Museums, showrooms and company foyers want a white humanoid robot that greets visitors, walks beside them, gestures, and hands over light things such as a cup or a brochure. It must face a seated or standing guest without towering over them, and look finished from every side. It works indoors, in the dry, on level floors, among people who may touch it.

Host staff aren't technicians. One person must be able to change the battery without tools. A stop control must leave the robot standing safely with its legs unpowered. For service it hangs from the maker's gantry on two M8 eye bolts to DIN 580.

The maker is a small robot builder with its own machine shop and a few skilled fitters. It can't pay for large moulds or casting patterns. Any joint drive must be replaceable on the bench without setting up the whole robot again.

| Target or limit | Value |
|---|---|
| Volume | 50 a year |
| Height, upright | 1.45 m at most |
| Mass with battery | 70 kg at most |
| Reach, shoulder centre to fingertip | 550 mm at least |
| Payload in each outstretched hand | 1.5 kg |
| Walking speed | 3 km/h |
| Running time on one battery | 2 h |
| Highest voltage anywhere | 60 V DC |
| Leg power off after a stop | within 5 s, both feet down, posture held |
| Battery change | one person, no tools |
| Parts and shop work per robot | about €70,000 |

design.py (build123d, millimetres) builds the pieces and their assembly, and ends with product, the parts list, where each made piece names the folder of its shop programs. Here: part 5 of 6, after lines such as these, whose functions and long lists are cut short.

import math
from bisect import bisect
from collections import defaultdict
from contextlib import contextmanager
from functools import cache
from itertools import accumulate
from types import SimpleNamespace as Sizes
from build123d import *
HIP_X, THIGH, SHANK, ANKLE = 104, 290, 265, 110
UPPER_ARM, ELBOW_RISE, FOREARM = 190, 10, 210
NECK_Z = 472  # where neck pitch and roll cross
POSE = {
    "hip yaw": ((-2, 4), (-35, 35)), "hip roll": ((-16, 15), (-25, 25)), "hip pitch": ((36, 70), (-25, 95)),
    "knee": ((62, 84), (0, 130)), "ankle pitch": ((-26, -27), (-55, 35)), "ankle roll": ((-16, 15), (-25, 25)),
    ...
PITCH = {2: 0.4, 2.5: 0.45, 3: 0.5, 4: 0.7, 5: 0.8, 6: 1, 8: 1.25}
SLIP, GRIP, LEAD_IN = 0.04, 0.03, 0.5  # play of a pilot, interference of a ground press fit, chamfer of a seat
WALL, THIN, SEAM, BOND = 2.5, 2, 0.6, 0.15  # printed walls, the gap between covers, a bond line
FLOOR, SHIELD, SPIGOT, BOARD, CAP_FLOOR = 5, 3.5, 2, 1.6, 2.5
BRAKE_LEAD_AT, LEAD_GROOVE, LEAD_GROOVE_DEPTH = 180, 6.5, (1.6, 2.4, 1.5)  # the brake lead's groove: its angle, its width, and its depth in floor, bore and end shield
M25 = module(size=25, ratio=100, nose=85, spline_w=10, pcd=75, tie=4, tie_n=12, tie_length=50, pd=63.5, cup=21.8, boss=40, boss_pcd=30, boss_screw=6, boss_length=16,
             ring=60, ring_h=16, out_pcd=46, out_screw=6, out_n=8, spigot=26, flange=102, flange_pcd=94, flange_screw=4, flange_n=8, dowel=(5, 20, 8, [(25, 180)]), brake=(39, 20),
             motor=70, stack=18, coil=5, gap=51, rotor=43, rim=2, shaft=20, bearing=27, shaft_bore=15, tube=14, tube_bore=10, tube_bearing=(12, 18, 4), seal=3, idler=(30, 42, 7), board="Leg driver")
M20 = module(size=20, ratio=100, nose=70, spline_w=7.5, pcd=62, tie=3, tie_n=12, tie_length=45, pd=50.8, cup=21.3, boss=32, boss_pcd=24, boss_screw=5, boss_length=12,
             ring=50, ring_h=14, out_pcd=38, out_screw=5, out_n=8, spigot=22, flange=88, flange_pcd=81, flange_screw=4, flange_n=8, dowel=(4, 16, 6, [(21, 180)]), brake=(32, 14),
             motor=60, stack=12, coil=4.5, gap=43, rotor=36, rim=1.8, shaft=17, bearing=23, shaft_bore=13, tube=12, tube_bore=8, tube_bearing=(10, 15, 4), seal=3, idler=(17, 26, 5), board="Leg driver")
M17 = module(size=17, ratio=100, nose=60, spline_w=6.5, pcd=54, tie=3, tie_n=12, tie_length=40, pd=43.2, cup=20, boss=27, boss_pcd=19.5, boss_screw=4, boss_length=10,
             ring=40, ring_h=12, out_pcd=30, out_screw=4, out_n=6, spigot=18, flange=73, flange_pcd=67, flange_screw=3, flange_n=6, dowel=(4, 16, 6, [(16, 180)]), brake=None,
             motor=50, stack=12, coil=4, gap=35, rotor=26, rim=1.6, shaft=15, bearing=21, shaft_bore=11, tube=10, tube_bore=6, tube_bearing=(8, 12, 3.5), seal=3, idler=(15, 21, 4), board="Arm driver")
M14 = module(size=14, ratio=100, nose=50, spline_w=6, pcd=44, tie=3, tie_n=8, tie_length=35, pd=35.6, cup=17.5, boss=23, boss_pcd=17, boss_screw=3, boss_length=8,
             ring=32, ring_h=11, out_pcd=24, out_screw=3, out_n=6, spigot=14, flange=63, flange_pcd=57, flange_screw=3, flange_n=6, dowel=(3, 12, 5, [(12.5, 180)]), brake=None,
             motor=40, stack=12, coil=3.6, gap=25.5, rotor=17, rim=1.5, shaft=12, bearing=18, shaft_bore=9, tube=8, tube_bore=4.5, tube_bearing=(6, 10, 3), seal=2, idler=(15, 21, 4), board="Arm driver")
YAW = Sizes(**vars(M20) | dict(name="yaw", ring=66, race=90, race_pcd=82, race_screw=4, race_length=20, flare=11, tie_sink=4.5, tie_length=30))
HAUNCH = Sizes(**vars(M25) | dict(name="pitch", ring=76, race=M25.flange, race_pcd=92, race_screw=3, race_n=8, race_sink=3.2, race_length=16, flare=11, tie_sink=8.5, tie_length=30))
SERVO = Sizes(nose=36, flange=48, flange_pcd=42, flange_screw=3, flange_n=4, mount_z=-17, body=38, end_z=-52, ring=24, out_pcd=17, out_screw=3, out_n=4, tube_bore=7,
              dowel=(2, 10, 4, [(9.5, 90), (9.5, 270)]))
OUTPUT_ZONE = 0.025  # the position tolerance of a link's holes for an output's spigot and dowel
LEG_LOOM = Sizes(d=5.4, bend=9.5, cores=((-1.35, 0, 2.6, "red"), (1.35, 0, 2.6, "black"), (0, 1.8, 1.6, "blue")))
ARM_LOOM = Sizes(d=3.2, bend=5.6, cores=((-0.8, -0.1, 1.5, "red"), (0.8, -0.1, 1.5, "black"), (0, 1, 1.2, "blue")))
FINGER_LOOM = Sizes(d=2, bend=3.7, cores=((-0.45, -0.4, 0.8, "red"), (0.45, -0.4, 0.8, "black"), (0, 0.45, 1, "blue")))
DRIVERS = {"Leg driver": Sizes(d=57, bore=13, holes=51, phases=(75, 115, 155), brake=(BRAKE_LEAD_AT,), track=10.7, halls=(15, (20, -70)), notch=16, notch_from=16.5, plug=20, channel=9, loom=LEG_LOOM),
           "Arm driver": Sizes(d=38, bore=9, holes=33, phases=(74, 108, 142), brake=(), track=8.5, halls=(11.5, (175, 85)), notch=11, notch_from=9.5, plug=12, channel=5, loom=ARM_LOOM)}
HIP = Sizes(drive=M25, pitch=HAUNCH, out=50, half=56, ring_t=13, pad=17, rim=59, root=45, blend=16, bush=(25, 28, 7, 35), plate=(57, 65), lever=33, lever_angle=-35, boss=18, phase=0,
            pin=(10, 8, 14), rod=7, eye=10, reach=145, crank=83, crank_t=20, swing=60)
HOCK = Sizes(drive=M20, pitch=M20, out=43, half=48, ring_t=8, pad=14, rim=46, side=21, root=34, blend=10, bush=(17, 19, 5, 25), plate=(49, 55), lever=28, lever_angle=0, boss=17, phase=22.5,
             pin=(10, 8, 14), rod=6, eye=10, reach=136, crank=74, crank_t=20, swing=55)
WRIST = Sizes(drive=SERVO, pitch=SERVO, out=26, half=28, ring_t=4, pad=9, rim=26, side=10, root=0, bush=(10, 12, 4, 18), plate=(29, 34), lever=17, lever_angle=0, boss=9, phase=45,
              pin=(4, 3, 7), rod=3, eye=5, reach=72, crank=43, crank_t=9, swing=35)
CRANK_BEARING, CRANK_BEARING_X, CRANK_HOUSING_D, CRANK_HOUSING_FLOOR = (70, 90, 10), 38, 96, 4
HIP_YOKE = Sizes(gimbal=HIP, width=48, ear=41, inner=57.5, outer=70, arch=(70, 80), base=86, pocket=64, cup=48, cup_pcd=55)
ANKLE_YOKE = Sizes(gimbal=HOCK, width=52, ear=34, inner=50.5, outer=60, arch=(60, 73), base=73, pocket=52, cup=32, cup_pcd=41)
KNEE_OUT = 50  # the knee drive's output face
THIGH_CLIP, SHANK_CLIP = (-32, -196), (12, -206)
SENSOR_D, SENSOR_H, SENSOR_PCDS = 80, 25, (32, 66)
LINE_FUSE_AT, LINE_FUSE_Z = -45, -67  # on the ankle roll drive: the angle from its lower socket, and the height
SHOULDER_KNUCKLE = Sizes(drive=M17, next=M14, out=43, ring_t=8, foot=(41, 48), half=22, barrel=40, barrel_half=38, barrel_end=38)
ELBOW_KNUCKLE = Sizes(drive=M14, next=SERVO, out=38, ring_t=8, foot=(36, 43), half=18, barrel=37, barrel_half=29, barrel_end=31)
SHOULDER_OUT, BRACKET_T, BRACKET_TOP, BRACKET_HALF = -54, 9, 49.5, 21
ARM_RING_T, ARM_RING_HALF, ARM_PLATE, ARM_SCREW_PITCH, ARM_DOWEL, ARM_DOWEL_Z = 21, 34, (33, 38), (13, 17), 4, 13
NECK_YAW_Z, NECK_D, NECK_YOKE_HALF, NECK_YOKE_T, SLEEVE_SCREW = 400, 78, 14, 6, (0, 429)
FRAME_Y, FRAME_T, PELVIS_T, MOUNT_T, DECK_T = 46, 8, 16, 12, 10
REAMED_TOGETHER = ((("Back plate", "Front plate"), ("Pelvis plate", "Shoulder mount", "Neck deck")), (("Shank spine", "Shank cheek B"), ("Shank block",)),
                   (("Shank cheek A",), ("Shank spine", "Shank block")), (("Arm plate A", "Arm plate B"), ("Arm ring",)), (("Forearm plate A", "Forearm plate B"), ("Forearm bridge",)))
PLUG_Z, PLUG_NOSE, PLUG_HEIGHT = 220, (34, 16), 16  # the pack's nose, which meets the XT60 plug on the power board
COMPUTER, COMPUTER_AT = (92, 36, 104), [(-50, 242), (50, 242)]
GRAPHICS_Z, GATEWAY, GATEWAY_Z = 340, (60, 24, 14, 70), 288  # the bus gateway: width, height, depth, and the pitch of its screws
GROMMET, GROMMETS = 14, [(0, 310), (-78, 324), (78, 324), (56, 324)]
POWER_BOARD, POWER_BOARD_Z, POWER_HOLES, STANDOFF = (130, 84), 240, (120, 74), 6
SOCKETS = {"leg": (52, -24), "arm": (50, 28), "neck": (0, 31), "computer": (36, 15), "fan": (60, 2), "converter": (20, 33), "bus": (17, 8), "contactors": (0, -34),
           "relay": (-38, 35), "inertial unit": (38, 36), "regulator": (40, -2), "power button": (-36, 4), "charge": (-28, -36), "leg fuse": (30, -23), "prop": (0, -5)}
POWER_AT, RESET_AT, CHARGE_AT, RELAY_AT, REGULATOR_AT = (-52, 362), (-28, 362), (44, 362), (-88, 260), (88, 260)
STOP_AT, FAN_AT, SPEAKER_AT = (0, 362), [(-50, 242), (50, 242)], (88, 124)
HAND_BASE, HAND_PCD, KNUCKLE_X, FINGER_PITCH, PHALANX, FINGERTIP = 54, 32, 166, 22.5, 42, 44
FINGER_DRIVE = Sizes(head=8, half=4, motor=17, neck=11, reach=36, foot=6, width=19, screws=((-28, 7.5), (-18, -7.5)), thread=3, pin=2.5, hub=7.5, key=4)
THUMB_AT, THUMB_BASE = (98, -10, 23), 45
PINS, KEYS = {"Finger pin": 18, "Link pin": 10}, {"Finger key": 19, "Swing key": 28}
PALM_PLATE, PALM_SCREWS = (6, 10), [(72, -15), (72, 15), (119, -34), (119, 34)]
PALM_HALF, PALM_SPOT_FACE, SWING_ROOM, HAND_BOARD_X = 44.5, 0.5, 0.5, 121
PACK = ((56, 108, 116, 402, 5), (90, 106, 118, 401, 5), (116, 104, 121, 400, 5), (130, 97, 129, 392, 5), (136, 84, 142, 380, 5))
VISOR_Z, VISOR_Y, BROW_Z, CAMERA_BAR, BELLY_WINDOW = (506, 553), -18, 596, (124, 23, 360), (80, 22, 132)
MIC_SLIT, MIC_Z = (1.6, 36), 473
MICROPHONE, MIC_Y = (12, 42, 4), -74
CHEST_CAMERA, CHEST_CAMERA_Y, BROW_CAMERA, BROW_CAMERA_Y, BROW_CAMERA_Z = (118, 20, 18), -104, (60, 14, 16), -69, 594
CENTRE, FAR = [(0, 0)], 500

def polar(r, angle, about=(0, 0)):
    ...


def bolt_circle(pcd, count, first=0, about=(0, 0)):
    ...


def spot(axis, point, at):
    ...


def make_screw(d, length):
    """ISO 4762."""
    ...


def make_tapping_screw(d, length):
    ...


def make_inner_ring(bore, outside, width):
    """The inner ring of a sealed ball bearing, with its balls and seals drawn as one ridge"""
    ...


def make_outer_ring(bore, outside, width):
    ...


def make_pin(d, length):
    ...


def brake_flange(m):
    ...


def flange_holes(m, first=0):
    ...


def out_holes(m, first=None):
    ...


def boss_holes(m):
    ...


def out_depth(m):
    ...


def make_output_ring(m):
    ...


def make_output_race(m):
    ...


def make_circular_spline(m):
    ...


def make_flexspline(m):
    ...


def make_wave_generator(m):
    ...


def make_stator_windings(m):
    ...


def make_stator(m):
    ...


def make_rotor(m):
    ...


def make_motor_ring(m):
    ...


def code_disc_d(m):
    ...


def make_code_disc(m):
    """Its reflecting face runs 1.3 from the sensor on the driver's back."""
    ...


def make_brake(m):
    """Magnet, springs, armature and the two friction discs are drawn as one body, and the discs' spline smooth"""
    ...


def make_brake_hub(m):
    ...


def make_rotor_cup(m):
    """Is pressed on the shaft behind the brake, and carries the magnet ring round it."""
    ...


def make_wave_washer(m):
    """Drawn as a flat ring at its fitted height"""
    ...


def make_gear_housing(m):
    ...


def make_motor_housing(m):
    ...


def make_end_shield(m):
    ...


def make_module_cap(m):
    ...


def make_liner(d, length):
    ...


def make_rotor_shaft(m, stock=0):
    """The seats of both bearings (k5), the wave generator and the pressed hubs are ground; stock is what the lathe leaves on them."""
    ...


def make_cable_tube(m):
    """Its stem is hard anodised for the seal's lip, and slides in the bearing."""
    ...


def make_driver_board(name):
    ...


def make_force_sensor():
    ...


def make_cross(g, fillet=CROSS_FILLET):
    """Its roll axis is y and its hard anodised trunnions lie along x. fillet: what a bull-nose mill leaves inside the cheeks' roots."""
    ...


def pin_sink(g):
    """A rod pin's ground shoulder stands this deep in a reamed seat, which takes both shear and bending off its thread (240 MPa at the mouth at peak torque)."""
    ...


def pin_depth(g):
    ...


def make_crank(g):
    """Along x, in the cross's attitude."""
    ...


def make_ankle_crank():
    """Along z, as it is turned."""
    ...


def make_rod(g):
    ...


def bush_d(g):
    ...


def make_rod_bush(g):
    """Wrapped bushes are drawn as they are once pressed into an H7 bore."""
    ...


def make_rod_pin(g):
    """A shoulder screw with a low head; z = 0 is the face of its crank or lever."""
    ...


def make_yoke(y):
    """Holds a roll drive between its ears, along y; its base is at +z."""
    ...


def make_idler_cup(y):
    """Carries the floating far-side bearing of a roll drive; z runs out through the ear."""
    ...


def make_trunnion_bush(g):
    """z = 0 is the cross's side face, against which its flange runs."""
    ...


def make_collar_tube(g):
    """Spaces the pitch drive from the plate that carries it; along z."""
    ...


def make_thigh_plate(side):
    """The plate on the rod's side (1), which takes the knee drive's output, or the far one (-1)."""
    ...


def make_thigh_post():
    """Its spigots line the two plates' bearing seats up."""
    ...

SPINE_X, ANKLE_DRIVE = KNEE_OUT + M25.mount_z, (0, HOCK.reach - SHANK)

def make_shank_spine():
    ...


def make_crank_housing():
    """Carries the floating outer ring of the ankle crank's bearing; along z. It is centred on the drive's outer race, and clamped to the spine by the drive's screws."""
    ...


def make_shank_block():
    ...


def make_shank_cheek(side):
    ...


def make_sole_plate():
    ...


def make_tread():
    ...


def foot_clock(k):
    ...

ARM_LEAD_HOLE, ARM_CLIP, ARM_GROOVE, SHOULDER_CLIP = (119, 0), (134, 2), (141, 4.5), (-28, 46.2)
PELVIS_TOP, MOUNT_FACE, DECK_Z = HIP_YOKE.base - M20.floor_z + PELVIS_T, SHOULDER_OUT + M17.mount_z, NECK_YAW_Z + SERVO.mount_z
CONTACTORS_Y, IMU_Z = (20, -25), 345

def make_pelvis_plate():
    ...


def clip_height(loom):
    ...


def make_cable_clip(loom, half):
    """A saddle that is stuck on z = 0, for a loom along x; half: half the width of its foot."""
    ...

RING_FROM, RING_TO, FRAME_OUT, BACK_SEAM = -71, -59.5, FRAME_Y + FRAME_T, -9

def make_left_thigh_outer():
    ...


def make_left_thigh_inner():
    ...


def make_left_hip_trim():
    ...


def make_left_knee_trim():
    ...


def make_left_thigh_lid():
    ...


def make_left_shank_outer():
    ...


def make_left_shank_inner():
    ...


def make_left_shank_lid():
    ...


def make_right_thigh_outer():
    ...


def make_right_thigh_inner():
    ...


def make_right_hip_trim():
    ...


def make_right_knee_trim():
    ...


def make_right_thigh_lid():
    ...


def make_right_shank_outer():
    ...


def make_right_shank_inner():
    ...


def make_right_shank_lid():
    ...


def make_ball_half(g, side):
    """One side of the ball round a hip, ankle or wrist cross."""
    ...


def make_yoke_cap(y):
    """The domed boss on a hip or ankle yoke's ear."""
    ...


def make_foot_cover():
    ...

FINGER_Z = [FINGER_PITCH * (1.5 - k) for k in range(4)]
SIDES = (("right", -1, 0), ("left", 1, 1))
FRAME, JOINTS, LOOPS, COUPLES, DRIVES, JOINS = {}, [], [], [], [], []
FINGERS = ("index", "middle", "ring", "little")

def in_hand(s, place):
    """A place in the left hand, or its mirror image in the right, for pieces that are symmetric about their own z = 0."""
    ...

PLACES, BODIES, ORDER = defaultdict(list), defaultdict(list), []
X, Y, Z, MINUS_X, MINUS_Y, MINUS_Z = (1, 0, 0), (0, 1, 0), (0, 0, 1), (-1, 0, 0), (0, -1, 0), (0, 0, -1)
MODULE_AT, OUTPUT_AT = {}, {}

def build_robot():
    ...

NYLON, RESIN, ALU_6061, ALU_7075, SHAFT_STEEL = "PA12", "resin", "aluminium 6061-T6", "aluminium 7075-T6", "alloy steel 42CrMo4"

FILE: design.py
WHITE, CHAMPAGNE, GREY, SMOKE = "#eeedea paint", "#b8a79b paint", "#7d7d80 paint", "#141418 plastic"
RUBBER, GREY_RUBBER = "rubber NBR", "#7d7d80 rubber"
ANODISED, BRONZE, BLACK, STEEL = "anodised aluminium", "#968478 anodised aluminium", "black anodised aluminium", "steel"
BEARING_CODES = {(12, 18, 4): 6701, (15, 21, 4): 6702, (17, 23, 4): 6703, (20, 27, 4): 6704, (17, 26, 5): 6803, (30, 42, 7): 6806, (70, 90, 10): 6814,
                 (10, 15, 4): 6700, (8, 12, 3.5): "MR128", (6, 10, 3): "MR106"}
# By module size: the reducer's rated and repeated peak torque and the grams of its three parts; the motor's rated and peak torque, speed, and grams of its three parts;
# the grams of the output bearing's rings.
CATALOGUE = {25: ((87, 204, 210, 90, 135), (1.25, 3.5, 5400, 161, 110, 75), (255, 170)), 20: ((52, 107, 130, 56, 84), (0.6, 1.7, 6000, 80, 78, 38), (160, 105)),
             17: ((31, 70, 75, 30, 45), (0.36, 1, 3500, 58, 54, 42), (90, 80)), 14: ((10, 36, 45, 18, 27), (0.15, 0.43, 4500, 43, 36, 25), (54, 50))}
BRAKES = {25: (1.2, 118, 5), 20: (0.6, 60, 4.5)}  # holding torque at the rotor, grams of body and hub


def made(material, finish, *names):
    return {name: {"folder": name.lower().replace(" ", "_"), "material": material, "finish": finish} for name in names}


def bought(name, grams, material, finish, threads=()):
    return {"bought": name, "grams": grams, "material": material, "finish": finish} | ({"threads": list(threads)} if threads else {})


def threads(axis, points, d, start, end, male=False):
    return [{"male": male, "d": d, "pitch": PITCH[d], "from": list(spot(axis, p, start)), "to": list(spot(axis, p, end))} for p in points]


def pairs(*names):
    return [f"{side} {name}" for name in names for side in ("Left", "Right")]


def output_threads(m):
    return threads("z", out_holes(m), m.out_screw, 0, -out_depth(m)) + threads("z", boss_holes(m), m.boss_screw, m.cup_z, m.cup_z + 2 * m.boss_screw)


def brake_parts(m):
    n, (torque, body_grams, hub_grams) = m.size, BRAKES[m.size]
    brake = f"spring-applied twin-disc holding brake {m.brake[0]} x {m.brake[1]}, hollow, splined hub, {torque} N m, 48 V, 10 W to lift, 1 W held"
    return {f"Brake {n}": bought(brake, body_grams, "steel and copper", STEEL), f"Brake hub {n}": bought(brake, hub_grams, "steel", STEEL), **made(SHAFT_STEEL, STEEL, f"Rotor cup {n}")}


def flared_parts(m, load, moment, ring, race):
    """A module's larger output bearing: its static load in kN and moment in N m, and the grams of its rings."""
    roller = f"sealed crossed roller bearing {m.tube} x {m.race} x {m.ring_h} with tapped output ring, static load {load} kN, static moment {moment} N m"
    return {f"Output ring {m.name}": bought(roller, ring, "bearing steel", STEEL, output_threads(m)), f"Output race {m.name}": bought(roller, race, "bearing steel", STEEL),
            **made(ALU_6061, BLACK, f"Gear housing {m.name}")}


def module_parts(m):
    n, ((torque, most, *gear_grams), (rated, peak, rpm, *motor_grams), (ring, race)) = m.size, CATALOGUE[m.size]
    gear = f"strain wave reducer, high-torque cup component set {n}, hollow, {m.ratio} to 1, {torque} N m, repeated peak {most} N m"
    motor = f"frameless torque motor {m.motor} x {m.stack}, bore {m.rotor}, 48 V, {rated} N m, peak {peak} N m, {rpm} rpm, with thermistor"
    roller = f"sealed crossed roller bearing {m.tube} x {m.nose} x {m.ring_h} with tapped output ring, supplied with the gear set"
    return {**made(ALU_6061, BLACK, *(f"{part} {n}" for part in ("Motor housing", "Gear housing", "End shield", "Module cap"))),
            **made(ALU_6061, ANODISED, f"Cable tube {n}"), **made(SHAFT_STEEL, STEEL, f"Rotor shaft {n}"),
            **{f"{part} {n}": bought(gear, grams, material, STEEL)
               for part, grams, material in zip(("Circular spline", "Flexspline", "Wave generator"), gear_grams, ("cast iron", "alloy steel", "bearing steel"))},
            **{f"{part} {n}": bought(motor, grams, material, finish) for part, grams, material, finish in
               zip(("Stator", "Windings", "Rotor"), motor_grams, ("laminated silicon steel", "copper, potted", "steel ring with neodymium magnets"), (STEEL, "copper", "nickel"))},
            f"Output ring {n}": bought(roller, ring, "bearing steel", STEEL, output_threads(m)), f"Output race {n}": bought(roller, race, "bearing steel", STEEL),
            f"Tube seal {n}": bought(f"rotary lip seal {m.stem} x {m.tube_bearing[1]} x {m.seal}, without spring", round(0.004 * m.stem * m.tube_bearing[1], 1), "rubber NBR on a steel ring", "black rubber"),
            f"Wave washer {n}": bought(f"wave spring washer for a {m.bearing} mm bearing, free height 1.5", round(m.bearing / 100, 2), "spring steel", STEEL),
            f"Motor encoder ring {n}": bought(f"two-pole encoder magnet ring {m.shaft + 11}, bore {m.shaft}, N42SH, magnetised across", round(m.shaft / 5.7, 1), "sintered neodymium", "nickel"),
            f"Joint encoder ring {n}": bought(f"reflective absolute encoder code disc {code_disc_d(m)}, hub bore {m.stem}", round(code_disc_d(m) / 44, 1), "aluminium", "polished aluminium")}


def rod_parts(name, g):
    d, thread, _ = g.pin
    bore, outside, length, flange = g.bush
    return {f"{name} trunnion bush": bought(f"wrapped composite flange bush {bore} x {outside}, flange {flange}, faced to {length + 1}", round(0.034 * bore * (length + 3), 1),
                                            "steel with bronze and PTFE lining", "bronze"),
            f"{name} rod bush": bought(f"wrapped composite bush {d} x {bush_d(g)} x {g.rod}", round(0.027 * d * g.rod, 1), "steel with bronze and PTFE lining", "bronze"),
            f"{name} rod pin": bought(f"low head fitted shoulder screw {d} h6 x {g.rod + 0.6 + pin_sink(g):.1f}, M{thread}, 12.9, length to order", round(0.0058 * d * d * (g.rod + g.crank_t + 1), 1), "alloy steel 12.9", "blackened steel",
                                      threads("z", CENTRE, thread, -pin_sink(g), -pin_depth(g), True))}


def standard_parts():
    parts = {}
    for name in PLACES:
        kind, size = name.split()[0], name.split()[-1]
        if kind in ("Screw", "Tapping"):
            parts[name] = {"bought": ("ISO4762 " if kind == "Screw" else "TAPPING ") + size}
        elif kind == "Dowel":
            parts[name] = {"bought": "ISO2338 " + size}
        elif name.startswith("Cable bush"):
            d, length = map(int, size.split("x"))
            parts[name] = bought(f"nylon cable bush {d} x {length}", round(0.0027 * d * length, 2), "PA6", "black plastic")
        elif kind == "Bearing":
            bore, outside, width = size = tuple(map(float, name.split()[1].split("x")))
            grams = round(0.0022 * (outside ** 2 - bore ** 2) * width, 1)
            parts[name] = bought(f"sealed ball bearing {BEARING_CODES[size]}, {bore:g} x {outside:g} x {width:g}", grams, "bearing steel", STEEL)
    return parts


def piece_list():
    s, f = SERVO, FINGER_DRIVE
    servo = "hollow shaft servo actuator 38 x 52, 48 V 50 W, strain wave 100 to 1, 5 N m, peak 12 N m, with encoders, CAN driver and switchable 120 ohm terminator"
    thumb = f"worm gear motor {f.motor} mm, coreless, 12 V 4 W, 700 to 1, 0.5 N m, peak 1 N m, self-locking, square bore 4, with encoder"
    finger = thumb + " and foot"
    top, (inner, outer) = -ANKLE_YOKE.base, SENSOR_PCDS
    panel = [{"male": True, "d": 16, "pitch": 1, "from": [0, 0, 0], "to": [0, 0, -10]}]
    return {
        **made(NYLON, WHITE, "Chest", "Back", "Battery cover", "Battery door", "Face mask", "Helmet", "Foot cover", "Shoulder cap", "Upper arm cover A", "Upper arm cover B",
               "Upper arm underside", "Forearm cover", "Forearm cover B", "Wrist fork", "Wrist cap", "Elbow cap", "Knuckle cover", "Phalanx", "Fingertip", "Thumb", "Ankle cap",
               *pairs("waist panel", "nape", "ear", "thigh outer", "shank outer", "palm", "hand back")),
        **made(NYLON, CHAMPAGNE, "Collar", "Waist front", "Waist back", "Crotch cover", "Head liner", "Brow trim", "Neck sleeve", "Hip ball A", "Hip ball B",
               "Ankle ball A", "Ankle ball B", "Wrist ball A", "Wrist ball B", "Hip cap", "Shoulder barrel", "Elbow barrel", *pairs("shoulder ring", "thigh inner",
               "hip trim", "knee trim", "thigh lid", "shank inner", "shank lid")),
        **made(RESIN, SMOKE, "Visor", "Brow window", "Camera window", "Belly window"),
        **made(NYLON, GREY, "Thumb base"),
        **made(NYLON, "white plastic", "Battery cradle"),
        **made(RUBBER, GREY_RUBBER, "Knuckle pad", "Phalanx pad", "Fingertip pad", *pairs("palm pad")),
        **made(ALU_7075, BRONZE, "Hip cross", "Ankle cross", "Wrist cross", "Thigh plate A", "Thigh plate B", "Shank cheek A", "Shank cheek B"),
        **made(ALU_7075, ANODISED, "Hip crank", "Ankle crank", "Wrist crank", "Wrist rod"),
        **made(SHAFT_STEEL, "zinc steel", "Hip rod", "Ankle rod"),
        **made(ALU_7075, CHAMPAGNE, "Hip yoke"),
        **made(ALU_6061, ANODISED, "Hip idler cup", "Ankle idler cup", "Sole plate", "Forearm collar", "Crank housing"),
        **made(ALU_7075, WHITE, "Ankle yoke"),
        **made(ALU_7075, BLACK, "Shoulder knuckle", "Shank spine", "Shank block", "Pelvis plate", "Shoulder bracket"),
        **made(ALU_6061, BLACK, "Elbow knuckle", "Neck knuckle", "Arm plate A", "Arm plate B", "Front plate", "Back plate", "Arm ring", "Forearm ring", "Forearm bridge", "Palm frame",
               "Neck yoke", "Head frame", "Shoulder mount", "Neck deck", "Thigh post", "Thigh collar", "Shank collar", "Lifting block"),
        **made(ALU_6061, BRONZE, "Forearm plate A", "Forearm plate B"),
        **made("rubber NR", "dark grey rubber", "Tread"),
        **made("stainless steel 304", STEEL, "Finger link", "Servo shim"),
        **made("foam", "black foam", "Waist baffle", "Shoulder baffle"),
        **made("FR4", "green", "Leg driver", "Arm driver", "Power board"),
        **module_parts(M25), **module_parts(M20), **module_parts(M17), **module_parts(M14), **brake_parts(M25), **brake_parts(M20),
        **flared_parts(YAW, 22, 720, 340, 195), **flared_parts(HAUNCH, 25, 970, 510, 315),
        **rod_parts("Hip", HIP), **rod_parts("Ankle", HOCK), **rod_parts("Wrist", WRIST), **standard_parts(),
        "Servo case": bought(servo, 215, "aluminium and steel", BLACK, threads("z", flange_holes(s), s.flange_screw, s.mount_z, s.mount_z - 6)),
        "Servo output": bought(servo, 65, "steel", STEEL,
                               threads("z", out_holes(s), s.out_screw, 0, -out_depth(s)) + threads("z", out_holes(s), s.out_screw, s.end_z, s.end_z + out_depth(s))),
        "Finger drive case": bought(finger, 38, "steel and brass", STEEL, threads("y", f.screws, 2, f.foot, f.foot - f.thread)),
        "Finger drive output": bought(finger, 1.5, "steel", STEEL),
        "Thumb drive case": bought(thumb, 33, "steel and brass", STEEL),
        "Thumb drive output": bought(thumb, 1.5, "steel", STEEL),
        "Force sensor": bought("six-axis force and torque sensor 80 x 25, 2000 N, 150 N m, 48 V 2 W, CAN node with 120 ohm terminator", 290, "aluminium", ANODISED,
                               threads("z", bolt_circle(inner, 6, 30), 5, top, top - 9) + threads("z", bolt_circle(outer, 6), 5, top - SENSOR_H, top - SENSOR_H + 9)),
        "Battery": bought("slide-in lithium-ion battery pack 13S, 54.6 V 10 Ah, 60 A peak, with XT60 socket, protection board, switch input, fuse and thermistor", 3600, "lithium cells in a plastic case", "black plastic"),
        "Computer": bought("embedded computer, 12 V 35 W, with heat sink and real-time Ethernet", 480, "aluminium", BLACK),
        "Graphics module": bought("graphics processor module, 12 V 25 W, with heat sink", 150, "aluminium", BLACK),
        "Bus gateway": bought("real-time Ethernet to CAN FD gateway, five channels with 120 ohm terminators, one digital input, 12 V 2 W, keyed plugs", 40, "aluminium", BLACK),
        "Microphone": bought("two-capsule MEMS microphone module with foam gasket and mesh, 5 V 0.05 W", 3, "FR4 and foam", "black plastic"),
        "Line fuse": bought("in-line fuse 1 A 125 V DC in a self-adhesive holder, with AWG 18 pigtail and plug", 3, "PA6 and copper", "black plastic"),
        "Grommet": bought(f"slit membrane grommet for a {GROMMET} mm hole", 1.3, "rubber EPDM", "black rubber"),
        "Fan": bought("fan 60 x 15, 12 V 2 W", 35, "PBT", "black plastic"),
        "Contactor": bought("DC contactor module 60 V 80 A with precharge and mirror contact, suppressed coil 12 V 3 W", 140, "plastic and copper", "black plastic"),
        "Safety relay": bought("two-channel safety relay module, 12 V 2 W, monitored reset, instant and 3 s delayed contacts, coded plugs", 90, "plastic and copper", "yellow plastic"),
        "Shunt regulator": bought("shunt regulator with braking resistor, on at 56 V, 30 A peak, 600 J, 40 W", 110, "aluminium", BLACK),
        "Converter": bought("DC-DC converter 48 V to 12 V, 200 W", 95, "aluminium", BLACK),
        "Inertial unit": bought("inertial measuring unit, 12 V 0.5 W", 25, "aluminium", BLACK),
        "Hand controller": bought("six-channel DC motor controller with six encoder inputs, 48 V, CAN node with 120 ohm terminator, 12 V 1 A a channel", 8, "FR4", "green"),
        "Display": bought("flexible OLED display, curved, 12 V 4 W", 25, "polyimide and glass", "black plastic"),
        "Speaker": bought("speaker 28 mm, 4 ohm 3 W", 8, "steel and paper", "black"),
        "Brow camera": bought("stereo camera module with microphone input, 5 V 2 W, USB", 22, "aluminium", BLACK),
        "Camera bar": bought("four-lens camera module, 5 V 3 W, USB", 75, "aluminium", BLACK),
        "Belly camera": bought("depth camera, 5 V 3 W, USB", 60, "aluminium", BLACK),
        "Stop button": bought("emergency stop button 16 mm, two contacts, 24 V 3 A", 22, "plastic", "red plastic", panel),
        "Power button": bought("latching push button 16 mm, 60 V 0.5 A", 14, "stainless steel", STEEL, panel),
        "Reset button": bought("momentary push button 16 mm, 24 V 0.5 A", 14, "stainless steel", STEEL, panel),
        "Thumb screw": bought("knurled thumb screw M4 x 12, head 12", 7.5, "stainless steel", STEEL, threads("z", CENTRE, 4, 0, -12, True)),
        "Threaded insert": bought("knurled heat-set insert M4 x 8, for a 5.6 hole", 0.9, "brass", "brass", threads("z", CENTRE, 4, 0, -8)),
        "Charge socket": bought("keyed two-pole panel socket 16 mm, shrouded contacts, 60 V 7 A", 12, "zinc and PBT", "nickel", panel),
        "Cable clip": bought("self-adhesive cable clip for 5.5 mm", 0.4, "PA6", "white plastic"),
        "Arm cable clip": bought("self-adhesive cable clip for 3.5 mm", 0.2, "PA6", "black plastic"),
        "Panel nut": bought("panel nut M16 x 1", 2, "PA6", "black plastic", [{"male": False, "d": 16, "pitch": 1, "from": [0, 0, -WALL], "to": [0, 0, -WALL - 4]}]),
        "Spacer": bought("round spacer M3 x 6, bore 3.2, outside 6, nylon", 0.2, "PA6", "white plastic"),
        **{name: bought(f"grooved pin {f.pin} x {length}", round(0.038 * length, 2), "stainless steel", STEEL) for name, length in PINS.items()},  # the grooves stand 0.15 up and aren't drawn
        **{name: bought(f"parallel key, square-ended, {f.key} x {f.key}, cut to {length}", round(0.126 * length, 1), "steel C45", STEEL) for name, length in KEYS.items()},
    }


def output_seat(m, axis, level, clock=0, about=(0, 0)):
    """A link's holes for the spigot and the dowel of a module's output; level lies inside both."""
    d, _, _, places = m.dowel
    bores = [(about, m.spigot + SLIP)] + [(polar(r, angle + clock, about), d) for r, angle in places]
    return [{"at": [round(v, 3) for v in spot(axis, point, level)], "d": size, "size": "H7", "position": OUTPUT_ZONE} for point, size in bores]


def tolerances():
    """A frame's doweled pieces are reamed as a set. The modules must swap, so their seats in the links are held to a close position."""
    k = SHOULDER_KNUCKLE
    seats = {
        "Hip yoke": output_seat(M25, "y", HIP.out + 1) + output_seat(YAW, "z", HIP_YOKE.base - 1, 90),
        "Ankle yoke": output_seat(M20, "y", HOCK.out + 1, 180),
        "Hip crank": output_seat(M25, "x", HIP.plate[0], HIP.lever_angle),
        "Ankle crank": output_seat(M20, "z", HOCK.plate[0], HOCK.lever_angle),
        "Thigh plate A": output_seat(M25, "x", KNEE_OUT + 1, about=(0, -THIGH)),
        "Shoulder bracket": output_seat(M17, "x", SHOULDER_OUT + 1) + output_seat(M17, "z", k.out + 1, 180),
        "Shoulder knuckle": output_seat(M14, "x", k.foot[1] - 1, foot_clock(k)),
        "Arm plate A": output_seat(M14, "y", ARM_PLATE[1] + 1, 180, (UPPER_ARM, ELBOW_RISE)),
    }
    together = [[plate, member] for plates, members in REAMED_TOGETHER for plate in plates for member in members]
    return {name: {"general": "ISO 2768-mK", "features": features} for name, features in seats.items()} | {"together": together}


def copies(name, piece):
    return [place * piece for place in PLACES[name]]

# ================================================================ wiring
# Rails:  48 V  battery (13S, 42 to 54.6 V, 10 Ah, 60 A peak, its own fuse) -> power board -> two contactors in series -> fused branches: legs 40 A, arms 15 A, neck 5 A
#               The bus master shares the battery's 60 A out among the drives, and gives a leg 40 A at most: a knee at peak torque and half speed takes 25 A.
#               The shunt regulator lies behind the contactors, and burns what the drives feed back above 56 V when the battery is full or cut off.
#         12 V  converter, 200 W, fed ahead of the contactors -> power board -> a fuse for each computer, the fans, the inertial unit and the safety relay;
#               the computers pass it on to graphics module, bus gateway and display
#          5 V  the computers' USB ports -> cameras, and from the brow camera -> microphone; the right computer's amplifier -> speakers
# Buses:  left computer -> real-time Ethernet -> gateway -> power board -> five CAN pairs, one a chain; the inertial unit hangs on the neck's, and the stop signal goes to the gateway's input.
#         Each pair has 120 ohm in the gateway, and 120 ohm at its far end: in the force sensor, the hand controller, or the neck roll servo, whose terminator alone is switched in.
# Power:  the latching button works the switch of the battery's protection board, by way of the power board; the charge socket (54.6 V, 5 A) has its own fuse there
# Stop:   the button's two contacts go to the safety relay. It tells the bus master at once, which sets both feet down and crouches; 3 s later it drops both contactors,
#         whose mirror contacts it watches. Only the reset button closes them again. The computers run on.
# Brakes: each leg driver has an output that lifts its module's brake. The springs set it whenever the 48 V fails, and it holds 120 N m (size 25) or 60 N m (size 20).
#         Arms and neck have none: their drivers short the windings, and they sink slowly.
# Drives: each module's motor, thermistor and both encoders are on the driver board under its cap. Each chain carries 48 V and the bus from driver to driver:
#         leg, 2 x AWG 12:   power board -> hip yaw -> hip roll -> hip pitch -> knee -> ankle pitch -> ankle roll -> 1 A line fuse -> force sensor
#         arm, 2 x AWG 18:   power board -> shoulder pitch -> shoulder roll -> arm twist -> elbow -> forearm twist -> wrist pitch -> wrist roll -> hand controller
#         hand:              controller -> two motor cores and four encoder cores to each of six finger drives
#         neck, 2 x AWG 18:  power board -> yaw -> pitch -> roll; the left computer is the bus master, and feeds display and brow camera through the hollow yaw servo
# Plugs:  each power core ends in its own bullet pin, plus and minus of unlike size, and the bus pair in a 4 mm keyed plug, so a finished loom passes every bore core by core.
#         A loom that enters a cap on its axis is plugged before that cap is screwed down.
# Plugs and the short leads of the motors inside the modules aren't drawn
CABLES = []


def single(d, colour="black"):
    return Sizes(bend=3.1 * d, cores=((0, 0, d, colour),))


def twin(d):
    return Sizes(bend=3.7 * d, cores=((-0.55 * d, 0, d, "red"), (0.55 * d, 0, d, "black")))


def lead(loom, *runs):
    """Lays a loom through the corners of its runs, each (link, place, points), with every corner rounded."""
    stations = [(link, (place * Pos(*p)).position) for link, place, points in runs for p in points]
    ways = [(b - a).normalized() for (_, a), (_, b) in zip(stations, stations[1:])]
    through = [(*stations[0], ways[0])]
    for (link, corner), before, after in zip(stations[1:], ways, ways[1:]):
        reach = loom.bend * math.tan(math.radians(before.get_angle(after)) / 2)
        through += [(link, corner - before * reach, before), (link, corner + after * reach, after)] if reach > 0.2 else [(link, corner, before)]
    through.append((*stations[-1], ways[-1]))
    first = next(n for n in (ways[0].cross(way) for way in (*ways, Vector(X), Vector(Y))) if n.length > 0.1)
    for across, up, d, colour in loom.cores:
        side, last, core = first.normalized(), ways[0], []
        for link, p, way in through:
            side, last = side - (last + way) * (side.dot(way) / (1 + last.dot(way))), way
            core.append([link, [round(v, 2) for v in p + side * across + side.cross(way) * up], [round(v, 4) for v in way]])
        CABLES.append({"d": d, "finish": colour + " rubber", "through": core})


def on(link, *points, place=Pos()):
    return link, FRAME[link] * place, points


def back(run):
    return *run[:2], run[2][::-1]


def at_drive(joint, *points, notch=0):
    """Points in a drive's own frame, turned so that the cap's notch lies along x."""
    _, case, _, place = MODULE_AT[joint]
    return case, place * Rot(0, 0, notch), points


def socket_z(m):
    return m.board_z - BOARD - DRIVERS[m.board].loom.d / 2 - 0.2


def sideways(joint, notch, r):
    """From a driver's socket out through the cap's notch to radius r."""
    m = MODULE_AT[joint][0]
    return at_drive(joint, (DRIVERS[m.board].plug, 0, socket_z(m)), (r, 0, socket_z(m)), notch=notch)


def rearward(joint, notch, r, rise):
    """Out through the cap's notch to radius r, and away from the cap."""
    link, place, points = sideways(joint, notch, r)
    return link, place, (*points, (r, 0, MODULE_AT[joint][0].end_z - rise))


def loop_back(joint, notch):
    """From the socket at a drive's rear, round and into its hollow shaft."""
    m = MODULE_AT[joint][0]
    if m is SERVO:
        return at_drive(joint, (15.5, 0, m.end_z + 1), (15.5, 0, m.end_z - 12), (0, 0, m.end_z - 12), notch=notch)
    board = DRIVERS[m.board]
    rise = board.loom.bend + m.idler[2] + 6
    link, place, points = rearward(joint, notch, board.plug + board.loom.bend + 6, rise)
    return link, place, (*points, (0, 0, m.end_z - rise))


def into_cap(joint):
    """In on the axis, through the cap's spigot or the cable tube, and along its channel to the inner end of the driver's socket."""
    m = MODULE_AT[joint][0]
    return at_drive(joint, (0, 0, socket_z(m)), (DRIVERS[m.board].notch_from + 1, 0, socket_z(m)), notch=90)


def from_power_board(socket, k, y, *points):
    """From a socket on side k straight out to y, and on."""
    x, z = k * SOCKETS[socket][0], POWER_BOARD_Z + SOCKETS[socket][1]
    return on("trunk", (x, FRAME_Y - STANDOFF - BOARD, z), (x, y, z), *points)


def brake_lead(joint):
    """From the brake's flange along the housing's groove, outside the stator, and through the end shield to its pads on the driver."""
    m = MODULE_AT[joint][0]
    front, side, rear, pads = m.floor_z - FLOOR + 0.3, m.motor / 2 + 1.2, m.shield_z + SHIELD - 0.3, DRIVERS[m.board].holes / 2
    lead(twin(0.7), at_drive(joint, (brake_flange(m) / 2, 0, front), (side, 0, front), (side, 0, rear), (pads, 0, rear), (pads, 0, m.board_z), notch=BRAKE_LEAD_AT))


def leg_leads(s, k):
    """At hip, knee and ankle the loom hangs free for 150 or more, so that it twists by no more than 330 degrees a metre."""
    yaw, roll, pitch, knee, hock, tilt = (f"{s} {joint}" for joint in ("hip yaw", "hip roll", "hip pitch", "knee", "ankle pitch", "ankle roll"))
    hip, thigh_link, shank_link, ankle, loom = f"{s} hip", f"{s} thigh", f"{s} shank", f"{s} ankle", LEG_LOOM
    upper, lower, (y, z), (v, w) = -HIP.plate[1] - clip_height(loom), -HOCK.plate[1] - clip_height(loom), THIGH_CLIP, SHANK_CLIP
    for joint in (yaw, roll, pitch, knee, hock, tilt):
        brake_lead(joint)
    lead(loom, from_power_board("leg", k, 14), back(rearward(yaw, 45 + 45 * k, 32, 42)))
    lead(loom, loop_back(yaw, 45 - 45 * k), on(f"{s} hip yoke", (0, 0, 84)), on(hip, (0, 0, 56), (0, -24, 47)), back(sideways(roll, 90, 46.5)))
    lead(loom, sideways(roll, 0, 45), on(hip, (-45, 0, 0)), on(thigh_link, (-73, 0, 0), (-73, 12, -42), (-71, 12, -96), (-71, 0, 31 - HIP.reach)), back(sideways(pitch, 0, 31)))
    lead(loom, sideways(pitch, 90, 31), on(thigh_link, (upper, -31, -HIP.reach), (upper, y, z + 12), (upper, y, z - 12), (upper + 1, -26, -THIGH - 20), (upper + 1, 0, -THIGH - 20), (upper + 1, 0, -THIGH)),
         into_cap(knee))
    lead(loom, sideways(knee, 0, 60), back(sideways(hock, 90, 45)))
    lead(loom, sideways(hock, 0, 30), on(shank_link, (-63.5, 30, ANKLE_DRIVE[1] - 6), (lower, v, -172), (lower, v, w - 8), (-63.4, 7, -238), (-63.4, 0, -SHANK)), on(ankle, (-40, 0, 0)), back(sideways(tilt, 90, 40)))
    r, z = M20.body / 2 + 2.6, LINE_FUSE_Z  # the sensor's branch: heavy cores to its 1 A fuse, then a free loop of 75 round the housing, for a span of 56 at most
    lead(ARM_LOOM, sideways(tilt, 0, r), at_drive(tilt, (r, 0, z), (*polar(r + 1.5, -17), z)), at_drive(tilt, (r, 7, z), notch=LINE_FUSE_AT))
    lead(single(2), at_drive(tilt, (r, -7, z), (r, -17, z), (r, -17, z + 15), (r + 2, 0, z + 18), notch=LINE_FUSE_AT), on(ankle, (0, -2.5, -41)),
         on(f"{s} foot", (0, -2.5, -60), (0, -2.5, -ANKLE_YOKE.base - 4)))


def hand_leads(s):
    link, mirror_, loom = f"{s} hand", in_hand(s, Pos()), FINGER_LOOM
    flip, top = (1 if s == "left" else -1), PALM_PLATE[1]
    for z in FINGER_Z:
        lead(loom, on(link, (118, top, flip * z / 3), (118, 0, flip * z / 3), (125, 0, flip * z), (KNUCKLE_X - FINGER_DRIVE.reach, 0, flip * z), place=mirror_))
    lead(loom, on(link, (114, top, 0), (114, THUMB_AT[1], 0), (THUMB_AT[0] + FINGER_DRIVE.width / 2, THUMB_AT[1], 0), place=mirror_))
    lead(loom, on(link, (114, top, flip * 8), (114, 3.6, flip * 8), (114, 3.6, flip * 18), (THUMB_AT[0] + 4.9 * flip, 3.6, flip * 18), place=mirror_), on(f"{s} thumb base", (THUMB_BASE - FINGER_DRIVE.reach, 3, 4.9)))


def arm_leads(s, k):
    """At shoulder roll and elbow the loom comes from a clip, enters at the output and twists along the whole cable tube. It is plugged with the joint at mid range,
    so its loose cores turn by 70 degrees each way over 65 or more; the cap's channel holds the bend before the socket. The onward loom leaves from the other socket."""
    pitch, roll, twist, elbow, turn_ = (f"{s} {joint}" for joint in ("shoulder pitch", "shoulder roll", "arm twist", "elbow", "forearm twist"))
    arm, forearm, hand_link, loom = f"{s} upper arm", f"{s} forearm", f"{s} hand", ARM_LOOM
    lead(loom, from_power_board("arm", k, 16, (k * 46, 6, 300)), back(rearward(pitch, 90, 20, 30)))
    (u, w), beside, over = SHOULDER_CLIP, BRACKET_HALF + clip_height(loom), BRACKET_TOP + loom.d / 2 + 0.1
    lead(loom, loop_back(pitch, 0), on(f"{s} shoulder", (-42.7, 0, 0), (-42.7, beside, 22), (-42.7, beside, w), (u + 7, beside, w), (*polar(26, 120), over), (0, 0, over)), into_cap(roll))
    lead(loom, sideways(roll, 0, 34), on(f"{s} shoulder barrel", (34, 0, 0)), back(loop_back(twist, 90)))
    (u, w), (x, z), beside, over = ARM_CLIP, ARM_GROOVE, ARM_PLATE[1] + clip_height(loom), ELBOW_KNUCKLE.out + 5.4
    lead(loom, sideways(twist, 0, 26), on(arm, (ARM_LEAD_HOLE[0], beside, w - 1), (u + 4, beside, w), (x + 4, over, z + 0.4), (UPPER_ARM, over, ELBOW_RISE)), into_cap(elbow))
    lead(loom, sideways(elbow, 0, 28.6), on(f"{s} elbow barrel", (28.6, 0, 0)), back(loop_back(turn_, 90)))
    rear, side = ELBOW_KNUCKLE.foot[1] - SERVO.end_z - 1, WRIST.plate[1] + 1.5 - WRIST.crank_t + SERVO.end_z
    lead(loom, on(forearm, (rear, -8, 13), (FOREARM - WRIST.reach - 13.9, -8, 13)))
    lead(loom, on(forearm, (FOREARM - WRIST.reach + 14.5, side, 0), (FOREARM - WRIST.reach + 14.5, -38.5, 0), (FOREARM, -38.5, 0)), on(f"{s} wrist", (0, -SERVO.body / 2, 0)))
    lead(loom, on(f"{s} wrist", (SERVO.body / 2, 0, 0)), on(hand_link, (44, 0, 0), (65, 0, 0)), on(hand_link, (90, 12.5, 0), (HAND_BOARD_X - 13, 12.5, 0), place=in_hand(s, Pos())))
    hand_leads(s)


def head_leads():
    rear, computer, brow = NECK_YAW_Z + SERVO.end_z + 1, -FRAME_OUT - 20, BROW_CAMERA_Z - NECK_Z
    top = COMPUTER_AT[0][1] + COMPUTER[2] / 2
    lead(ARM_LOOM, from_power_board("neck", 1, 15.5, (0, 15.5, rear)))
    lead(ARM_LOOM, on("trunk", (15.5, 0, rear), (15.5, 0, rear - 14), (1.2, 0, rear - 14)), on("neck", (1.2, 0, 420)), on("neck knuckle", (0, 0, -SERVO.body / 2)))
    lead(ARM_LOOM, on("neck knuckle", (0, SERVO.body / 2, 0)), back(loop_back("neck roll", 45)))
    lead(single(2), on("trunk", (20, computer, top), (20, computer, 304), (0, computer + 6, 310), (0, -30, 310), (-2, 0, 310)), on("neck", (-2, 0, 416), (-2, -32, 440)),
         on("head", (-2, -40, 10), (0, -56, 58), (0, -92, 58)))
    lead(single(2), on("head", (12, -91, 66), (12, -30, 66), (12, -30, brow), (12, BROW_CAMERA_Y + BROW_CAMERA[2], brow)))
    mic = MIC_Z - NECK_Z + 15
    lead(single(1.5), on("head", (0, MIC_Y + MICROPHONE[2], mic), (0, -60, mic), (-12, -60, 50), (-12, -36, 80), (-12, -36, brow), (-12, BROW_CAMERA_Y + BROW_CAMERA[2], brow)))


def supply_leads():
    box, board, (rear, front), z = PELVIS_TOP + 44, FRAME_Y - STANDOFF, CONTACTORS_Y, POWER_BOARD_Z + SOCKETS["contactors"][1]
    for k, colour, y in ((-1, "red", rear), (1, "black", front)):
        x = 3.6 * k  # the poles of an XT60 plug
        lead(single(3.5, colour), on("trunk", (x, board + PLUG_HEIGHT + 0.5, PLUG_Z), (x, board, PLUG_Z)))
        lead(single(5, "red"), on("trunk", (x, board - BOARD, z), (x, y, z), (x, y, box)))
        lead(twin(2.5), from_power_board("converter", k, 18, (20 * k, 18, 300), (20 * k, FRAME_Y - 16, 300)))
    lead(single(5, "red"), on("trunk", (0, rear - 15, box - 8), (0, front + 15, box - 8)))
    lead(twin(2.5), from_power_board("regulator", 1, 10, (REGULATOR_AT[0], 10, 250), (REGULATOR_AT[0], FRAME_Y - 22, 250)))
    lead(twin(1.5), from_power_board("power button", 1, 8, (-30, 8, 358), (-30, 70, 358), (POWER_AT[0], 92, POWER_AT[1]), (POWER_AT[0], PACK[-1][0] - 28, POWER_AT[1])))
    lead(twin(2), from_power_board("charge", 1, -8, (28, -8, 270), (28, 22, 358), (28, 70, 358), (CHARGE_AT[0], 92, CHARGE_AT[1]), (CHARGE_AT[0], PACK[-1][0] - 16, CHARGE_AT[1])))


def stop_leads():
    (x, z), face, coil = RELAY_AT, FRAME_Y - 22, PELVIS_TOP + 38
    lead(single(3), from_power_board("relay", 1, 8, (x, 8, z + 15), (x, face, z + 15)))  # its supply, and the stop signal
    for y, u in zip(CONTACTORS_Y, (x + 12, x + 6)):  # coil and mirror contact
        lead(single(2.5), on("trunk", (u, face, z - 26), (u, -10, z - 26), (-42, -10, 200), (-42, y, coil), (-20, y, coil)))
    for (u, w), d, lane, rise in ((STOP_AT, 2, -14, 24), (RESET_AT, 1.5, -22, 29)):  # each of the stop button's leads is one channel's pair
        lead(twin(d), on("trunk", (x + 12, face, z + rise), (x + 12, 2, z + rise), (lane - 20, 2, z + rise), (lane, 25, 338), (lane, 25, 354), (lane, 70, 354), (u, 92, w), (u, PACK[-1][0] - 28, w)))


def computer_leads():
    top, low, computer = COMPUTER_AT[0][1] + COMPUTER[2] / 2, COMPUTER_AT[0][1] - COMPUTER[2] / 2, -FRAME_OUT - 20
    lead(single(2), from_power_board("inertial unit", 1, 10, (10, -16, IMU_Z - 22), (10, -16, IMU_Z - 6), (10, 16 - FRAME_Y, IMU_Z - 6)))
    for k in (-1, 1):
        lead(twin(2), from_power_board("computer", k, -16, (k * 78, -34, 324), (k * 78, computer, 324), (k * 78, computer, top)))
        lead(twin(1.5), from_power_board("fan", k, 0, (k * 76, -20, 242), (k * 76, 15 - FRAME_Y, 242)))
        lead(twin(1.5), on("trunk", (-60 + 8 * k, computer, low), (-60 + 8 * k, computer, 150 + 8 * k), (k * SPEAKER_AT[0], computer, SPEAKER_AT[1] + 4), (k * SPEAKER_AT[0], -85, SPEAKER_AT[1])))
    face, (x, z) = GATEWAY[2] - FRAME_Y, GROMMETS[3]
    lead(single(3), from_power_board("bus", 1, -8, (SOCKETS["bus"][0], -8, GATEWAY_Z), (SOCKETS["bus"][0], face, GATEWAY_Z)))  # the five buses and the stop signal
    lead(single(3), on("trunk", (26, face, GATEWAY_Z + 6), (26, -10, GATEWAY_Z + 6), (x - 16, -10, z - 12), (x, -28, z), (x, computer, z), (x, computer, top)))  # the gateway's Ethernet and 12 V
    lead(single(2.5), on("trunk", (-24, computer + 8, low), (-24, computer + 8, low - 10), (24, computer + 8, low - 10), (24, computer + 8, low)))  # Ethernet
    lead(single(2), on("trunk", (-56, computer, top), (-56, computer + 10, 330), (-50, -64, CAMERA_BAR[2]), (-50, CHEST_CAMERA_Y + CHEST_CAMERA[2], CAMERA_BAR[2])))
    lead(single(2), on("trunk", (-24, computer + 8, top), (-24, computer + 8, GRAPHICS_Z - 20)))
    lead(single(2), on("trunk", (12, computer, low), (12, computer - 6, BELLY_WINDOW[2]), (12, -88, BELLY_WINDOW[2])))


def cables():
    for s, k, _ in SIDES:
        leg_leads(s, k)
        arm_leads(s, k)
    head_leads()
    supply_leads()
    stop_leads()
    computer_leads()
    return CABLES


def to_angles(angles):
    move = {}
    for joint, to in ({joint: pose for joint, (pose, _) in POSE.items()} | angles).items():
        for s, _, i in SIDES if not joint.startswith("neck") else (("", 0, 0),):
            for name in [f"{s} {finger} finger" for finger in FINGERS] if joint == "finger" else [f"{s} {joint}".strip()]:
                move[name] = (to[i] if isinstance(to, tuple) else to) - POSE[joint][0][i]
    return move


def show():
    right = {joint: angles[0] for joint, (angles, _) in POSE.items()}
    gather = {"shoulder pitch": 55, "shoulder roll": 25, "arm twist": 0, "elbow": 75, "forearm twist": 0, "wrist pitch": 0, "wrist roll": 15, "neck yaw": 30,
              **{joint: (right[joint], left) for joint, left in (("hip yaw", 0), ("hip roll", 14), ("hip pitch", 70), ("knee", 100), ("ankle pitch", -25), ("ankle roll", 0))}}
    grip = gather | {"finger": 69, "thumb swing": 78, "thumb bend": 40, "neck yaw": 0, "neck pitch": 20}
    wave = {"shoulder pitch": (120, 20), "shoulder roll": (60, 30), "arm twist": (-20, 20), "elbow": (70, 30), "forearm twist": (50, -50), "wrist roll": -20, "wrist pitch": 20,
            "finger": 5, "thumb bend": 5, "neck yaw": -35, "neck pitch": -5, "neck roll": 8,
            **{joint: (right[joint], left) for joint, left in (("hip yaw", 20), ("hip pitch", 60), ("knee", 35), ("ankle pitch", 10))}}
    return [{"move": to_angles(angles), "seconds": seconds} for angles, seconds in ((gather, 1.8), (grip, 0.9), (grip | {"thumb bend": 75}, 0.6), (grip, 0.6), (wave, 1.8), ({}, 1.8))]


if __name__ == "__main__":
    build_robot()
    assembly = Compound(children=[
        *copies("Pelvis plate", make_pelvis_plate()),  # Pelvis plate
        *copies("Hip yoke", make_yoke(HIP_YOKE)),  # Hip yoke
        *copies("Motor housing 20", make_motor_housing(M20)),  # Motor housing 20
        *copies("Bearing 17x23x4 inner ring", make_inner_ring(17, 23, 4)),  # Bearing 17x23x4 inner ring
        *copies("Bearing 17x23x4 outer ring", make_outer_ring(17, 23, 4)),  # Bearing 17x23x4 outer ring
        *copies("Brake 20", make_brake(M20)),  # Brake 20
        *copies("Screw M2.5x6", make_screw(2.5, 6)),  # Screw M2.5x6
        *copies("Stator 20", make_stator(M20)),  # Stator 20
        *copies("Windings 20", make_stator_windings(M20)),  # Windings 20
        *copies("Rotor shaft 20", make_rotor_shaft(M20)),  # Rotor shaft 20
        *copies("Brake hub 20", make_brake_hub(M20)),  # Brake hub 20
        *copies("Rotor cup 20", make_rotor_cup(M20)),  # Rotor cup 20
        *copies("Rotor 20", make_rotor(M20)),  # Rotor 20
        *copies("Wave washer 20", make_wave_washer(M20)),  # Wave washer 20
        *copies("End shield 20", make_end_shield(M20)),  # End shield 20
        *copies("Motor encoder ring 20", make_motor_ring(M20)),  # Motor encoder ring 20
        *copies("Wave generator 20", make_wave_generator(M20)),  # Wave generator 20
        *copies("Circular spline 20", make_circular_spline(M20)),  # Circular spline 20
        *copies("Gear housing yaw", make_gear_housing(YAW)),  # Gear housing yaw
        *copies("Screw M3x30", make_screw(3, 30)),  # Screw M3x30
        *copies("Output ring yaw", make_output_ring(YAW)),  # Output ring yaw
        *copies("Output race yaw", make_output_race(YAW)),  # Output race yaw
        *copies("Flexspline 20", make_flexspline(M20)),  # Flexspline 20
        *copies("Screw M5x12", make_screw(5, 12)),  # Screw M5x12
        *copies("Cable tube 20", make_cable_tube(M20)),  # Cable tube 20
        *copies("Screw M4x20", make_screw(4, 20)),  # Screw M4x20
        *copies("Joint encoder ring 20", make_code_disc(M20)),  # Joint encoder ring 20
        *copies("Leg driver", make_driver_board("Leg driver")),  # Leg driver
        *copies("Module cap 20", make_module_cap(M20)),  # Module cap 20
        *copies("Screw M2.5x16", make_screw(2.5, 16)),  # Screw M2.5x16
        *copies("Cable bush 14x5", make_liner(14, 5)),  # Cable bush 14x5
        *copies("Dowel 4x16", make_pin(4, 16)),  # Dowel 4x16
        *copies("Screw M5x14", make_screw(5, 14)),  # Screw M5x14
        *copies("Hip cross", make_cross(HIP)),  # Hip cross
        *copies("Cable bush 14x12", make_liner(14, 12)),  # Cable bush 14x12
        *copies("Motor housing 25", make_motor_housing(M25)),  # Motor housing 25
        *copies("Bearing 20x27x4 inner ring", make_inner_ring(20, 27, 4)),  # Bearing 20x27x4 inner ring
        *copies("Bearing 20x27x4 outer ring", make_outer_ring(20, 27, 4)),  # Bearing 20x27x4 outer ring
        *copies("Brake 25", make_brake(M25)),  # Brake 25
        *copies("Stator 25", make_stator(M25)),  # Stator 25
        *copies("Windings 25", make_stator_windings(M25)),  # Windings 25
        *copies("Rotor shaft 25", make_rotor_shaft(M25)),  # Rotor shaft 25
        *copies("Brake hub 25", make_brake_hub(M25)),  # Brake hub 25
        *copies("Rotor cup 25", make_rotor_cup(M25)),  # Rotor cup 25
        *copies("Rotor 25", make_rotor(M25)),  # Rotor 25
        *copies("Wave washer 25", make_wave_washer(M25)),  # Wave washer 25
        *copies("End shield 25", make_end_shield(M25)),  # End shield 25
        *copies("Motor encoder ring 25", make_motor_ring(M25)),  # Motor encoder ring 25
        *copies("Wave generator 25", make_wave_generator(M25)),  # Wave generator 25
        *copies("Circular spline 25", make_circular_spline(M25)),  # Circular spline 25
        *copies("Gear housing 25", make_gear_housing(M25)),  # Gear housing 25
        *copies("Output ring 25", make_output_ring(M25)),  # Output ring 25
        *copies("Output race 25", make_output_race(M25)),  # Output race 25
        *copies("Flexspline 25", make_flexspline(M25)),  # Flexspline 25
        *copies("Screw M6x16", make_screw(6, 16)),  # Screw M6x16
        *copies("Cable tube 25", make_cable_tube(M25)),  # Cable tube 25
        *copies("Screw M4x50", make_screw(4, 50)),  # Screw M4x50
        *copies("Joint encoder ring 25", make_code_disc(M25)),  # Joint encoder ring 25
        *copies("Module cap 25", make_module_cap(M25)),  # Module cap 25
        *copies("Bearing 30x42x7 inner ring", make_inner_ring(30, 42, 7)),  # Bearing 30x42x7 inner ring
        *copies("Bearing 30x42x7 outer ring", make_outer_ring(30, 42, 7)),  # Bearing 30x42x7 outer ring
        *copies("Hip ball A", make_ball_half(HIP, 1)),  # Hip ball A
        *copies("Hip ball B", make_ball_half(HIP, -1)),  # Hip ball B
        *copies("Dowel 5x20", make_pin(5, 20)),  # Dowel 5x20
        *copies("Hip idler cup", make_idler_cup(HIP_YOKE)),  # Hip idler cup
        *copies("Screw M3x8", make_screw(3, 8)),  # Screw M3x8
        *copies("Hip cap", make_yoke_cap(HIP_YOKE)),  # Hip cap
        *copies("Thigh plate A", make_thigh_plate(1)),  # Thigh plate A
        *copies("Hip trunnion bush", make_trunnion_bush(HIP)),  # Hip trunnion bush
        *copies("Thigh collar", make_collar_tube(HIP)),  # Thigh collar
        *copies("Hip crank", make_crank(HIP)),  # Hip crank
        *copies("Screw M6x22", make_screw(6, 22)),  # Screw M6x22
        *copies("Thigh post", make_thigh_post()),  # Thigh post
        *copies("Screw M8x20", make_screw(8, 20)),  # Screw M8x20
        *copies("Shank spine", make_shank_spine()),  # Shank spine
        *copies("Bearing 70x90x10 inner ring", make_inner_ring(*CRANK_BEARING)),  # Bearing 70x90x10 inner ring
        *copies("Bearing 70x90x10 outer ring", make_outer_ring(*CRANK_BEARING)),  # Bearing 70x90x10 outer ring
        *copies("Crank housing", make_crank_housing()),  # Crank housing
        *copies("Dowel 5x30", make_pin(5, 30)),  # Dowel 5x30
        *copies("Cable bush 16x7", make_liner(16, 7)),  # Cable bush 16x7
        *copies("Screw M4x25", make_screw(4, 25)),  # Screw M4x25
        *copies("Shank collar", make_collar_tube(HOCK)),  # Shank collar
        *copies("Gear housing 20", make_gear_housing(M20)),  # Gear housing 20
        *copies("Output ring 20", make_output_ring(M20)),  # Output ring 20
        *copies("Output race 20", make_output_race(M20)),  # Output race 20
        *copies("Screw M3x45", make_screw(3, 45)),  # Screw M3x45
        *copies("Ankle crank", make_ankle_crank()),  # Ankle crank
        *copies("Screw M5x22", make_screw(5, 22)),  # Screw M5x22
        *copies("Sole plate", make_sole_plate()),  # Sole plate
        *copies("Force sensor", make_force_sensor()),  # Force sensor
        *copies("Foot cover", make_foot_cover()),  # Foot cover
        *copies("Tapping screw 2.9x13", make_tapping_screw(2.9, 13)),  # Tapping screw 2.9x13
        *copies("Tread", make_tread()),  # Tread
        *copies("Ankle yoke", make_yoke(ANKLE_YOKE)),  # Ankle yoke
        *copies("Ankle cross", make_cross(HOCK)),  # Ankle cross
        *copies("Cable bush 11x9", make_liner(11, 9)),  # Cable bush 11x9
        *copies("Bearing 17x26x5 inner ring", make_inner_ring(17, 26, 5)),  # Bearing 17x26x5 inner ring
        *copies("Bearing 17x26x5 outer ring", make_outer_ring(17, 26, 5)),  # Bearing 17x26x5 outer ring
        *copies("Screw M4x16", make_screw(4, 16)),  # Screw M4x16
        *copies("Ankle ball A", make_ball_half(HOCK, 1)),  # Ankle ball A
        *copies("Ankle ball B", make_ball_half(HOCK, -1)),  # Ankle ball B
        *copies("Ankle idler cup", make_idler_cup(ANKLE_YOKE)),  # Ankle idler cup
        *copies("Ankle cap", make_yoke_cap(ANKLE_YOKE)),  # Ankle cap
        *copies("Shank cheek A", make_shank_cheek(1)),  # Shank cheek A
        *copies("Ankle trunnion bush", make_trunnion_bush(HOCK)),  # Ankle trunnion bush
        *copies("Shank block", make_shank_block()),  # Shank block
        *copies("Dowel 5x14", make_pin(5, 14)),  # Dowel 5x14
        *copies("Screw M6x45", make_screw(6, 45)),  # Screw M6x45
        *copies("Shank cheek B", make_shank_cheek(-1)),  # Shank cheek B
        *copies("Cable clip", make_cable_clip(LEG_LOOM, 6)),  # Cable clip
        *copies("Arm cable clip", make_cable_clip(ARM_LOOM, 3.2)),  # Arm cable clip
        *copies("Screw M6x18", make_screw(6, 18)),  # Screw M6x18
        *copies("Ankle rod", make_rod(HOCK)),  # Ankle rod
        *copies("Ankle rod bush", make_rod_bush(HOCK)),  # Ankle rod bush
        *copies("Ankle rod pin", make_rod_pin(HOCK)),  # Ankle rod pin
        *copies("Right shank outer", make_right_shank_outer()),  # Right shank outer
        *copies("Right shank inner", make_right_shank_inner()),  # Right shank inner
        *copies("Right shank lid", make_right_shank_lid()),  # Right shank lid
        *copies("Thigh plate B", make_thigh_plate(-1)),  # Thigh plate B
        *copies("Hip rod", make_rod(HIP)),  # Hip rod
        *copies("Hip rod bush", make_rod_bush(HIP)),  # Hip rod bush
        *copies("Hip rod pin", make_rod_pin(HIP)),  # Hip rod pin
        *copies("Right thigh outer", make_right_thigh_outer()),  # Right thigh outer
        *copies("Right hip trim", make_right_hip_trim()),  # Right hip trim
        *copies("Right knee trim", make_right_knee_trim()),  # Right knee trim
        *copies("Right thigh inner", make_right_thigh_inner()),  # Right thigh inner
        *copies("Right thigh lid", make_right_thigh_lid()),  # Right thigh lid
        *copies("Left shank outer", make_left_shank_outer()),  # Left shank outer
        *copies("Left shank inner", make_left_shank_inner()),  # Left shank inner
        *copies("Left shank lid", make_left_shank_lid()),  # Left shank lid
        *copies("Left thigh outer", make_left_thigh_outer()),  # Left thigh outer
        *copies("Left hip trim", make_left_hip_trim()),  # Left hip trim
        *copies("Left knee trim", make_left_knee_trim()),  # Left knee trim
        *copies("Left thigh inner", make_left_thigh_inner()),  # Left thigh inner
        *copies("Left thigh lid", make_left_thigh_lid()),  # Left thigh lid
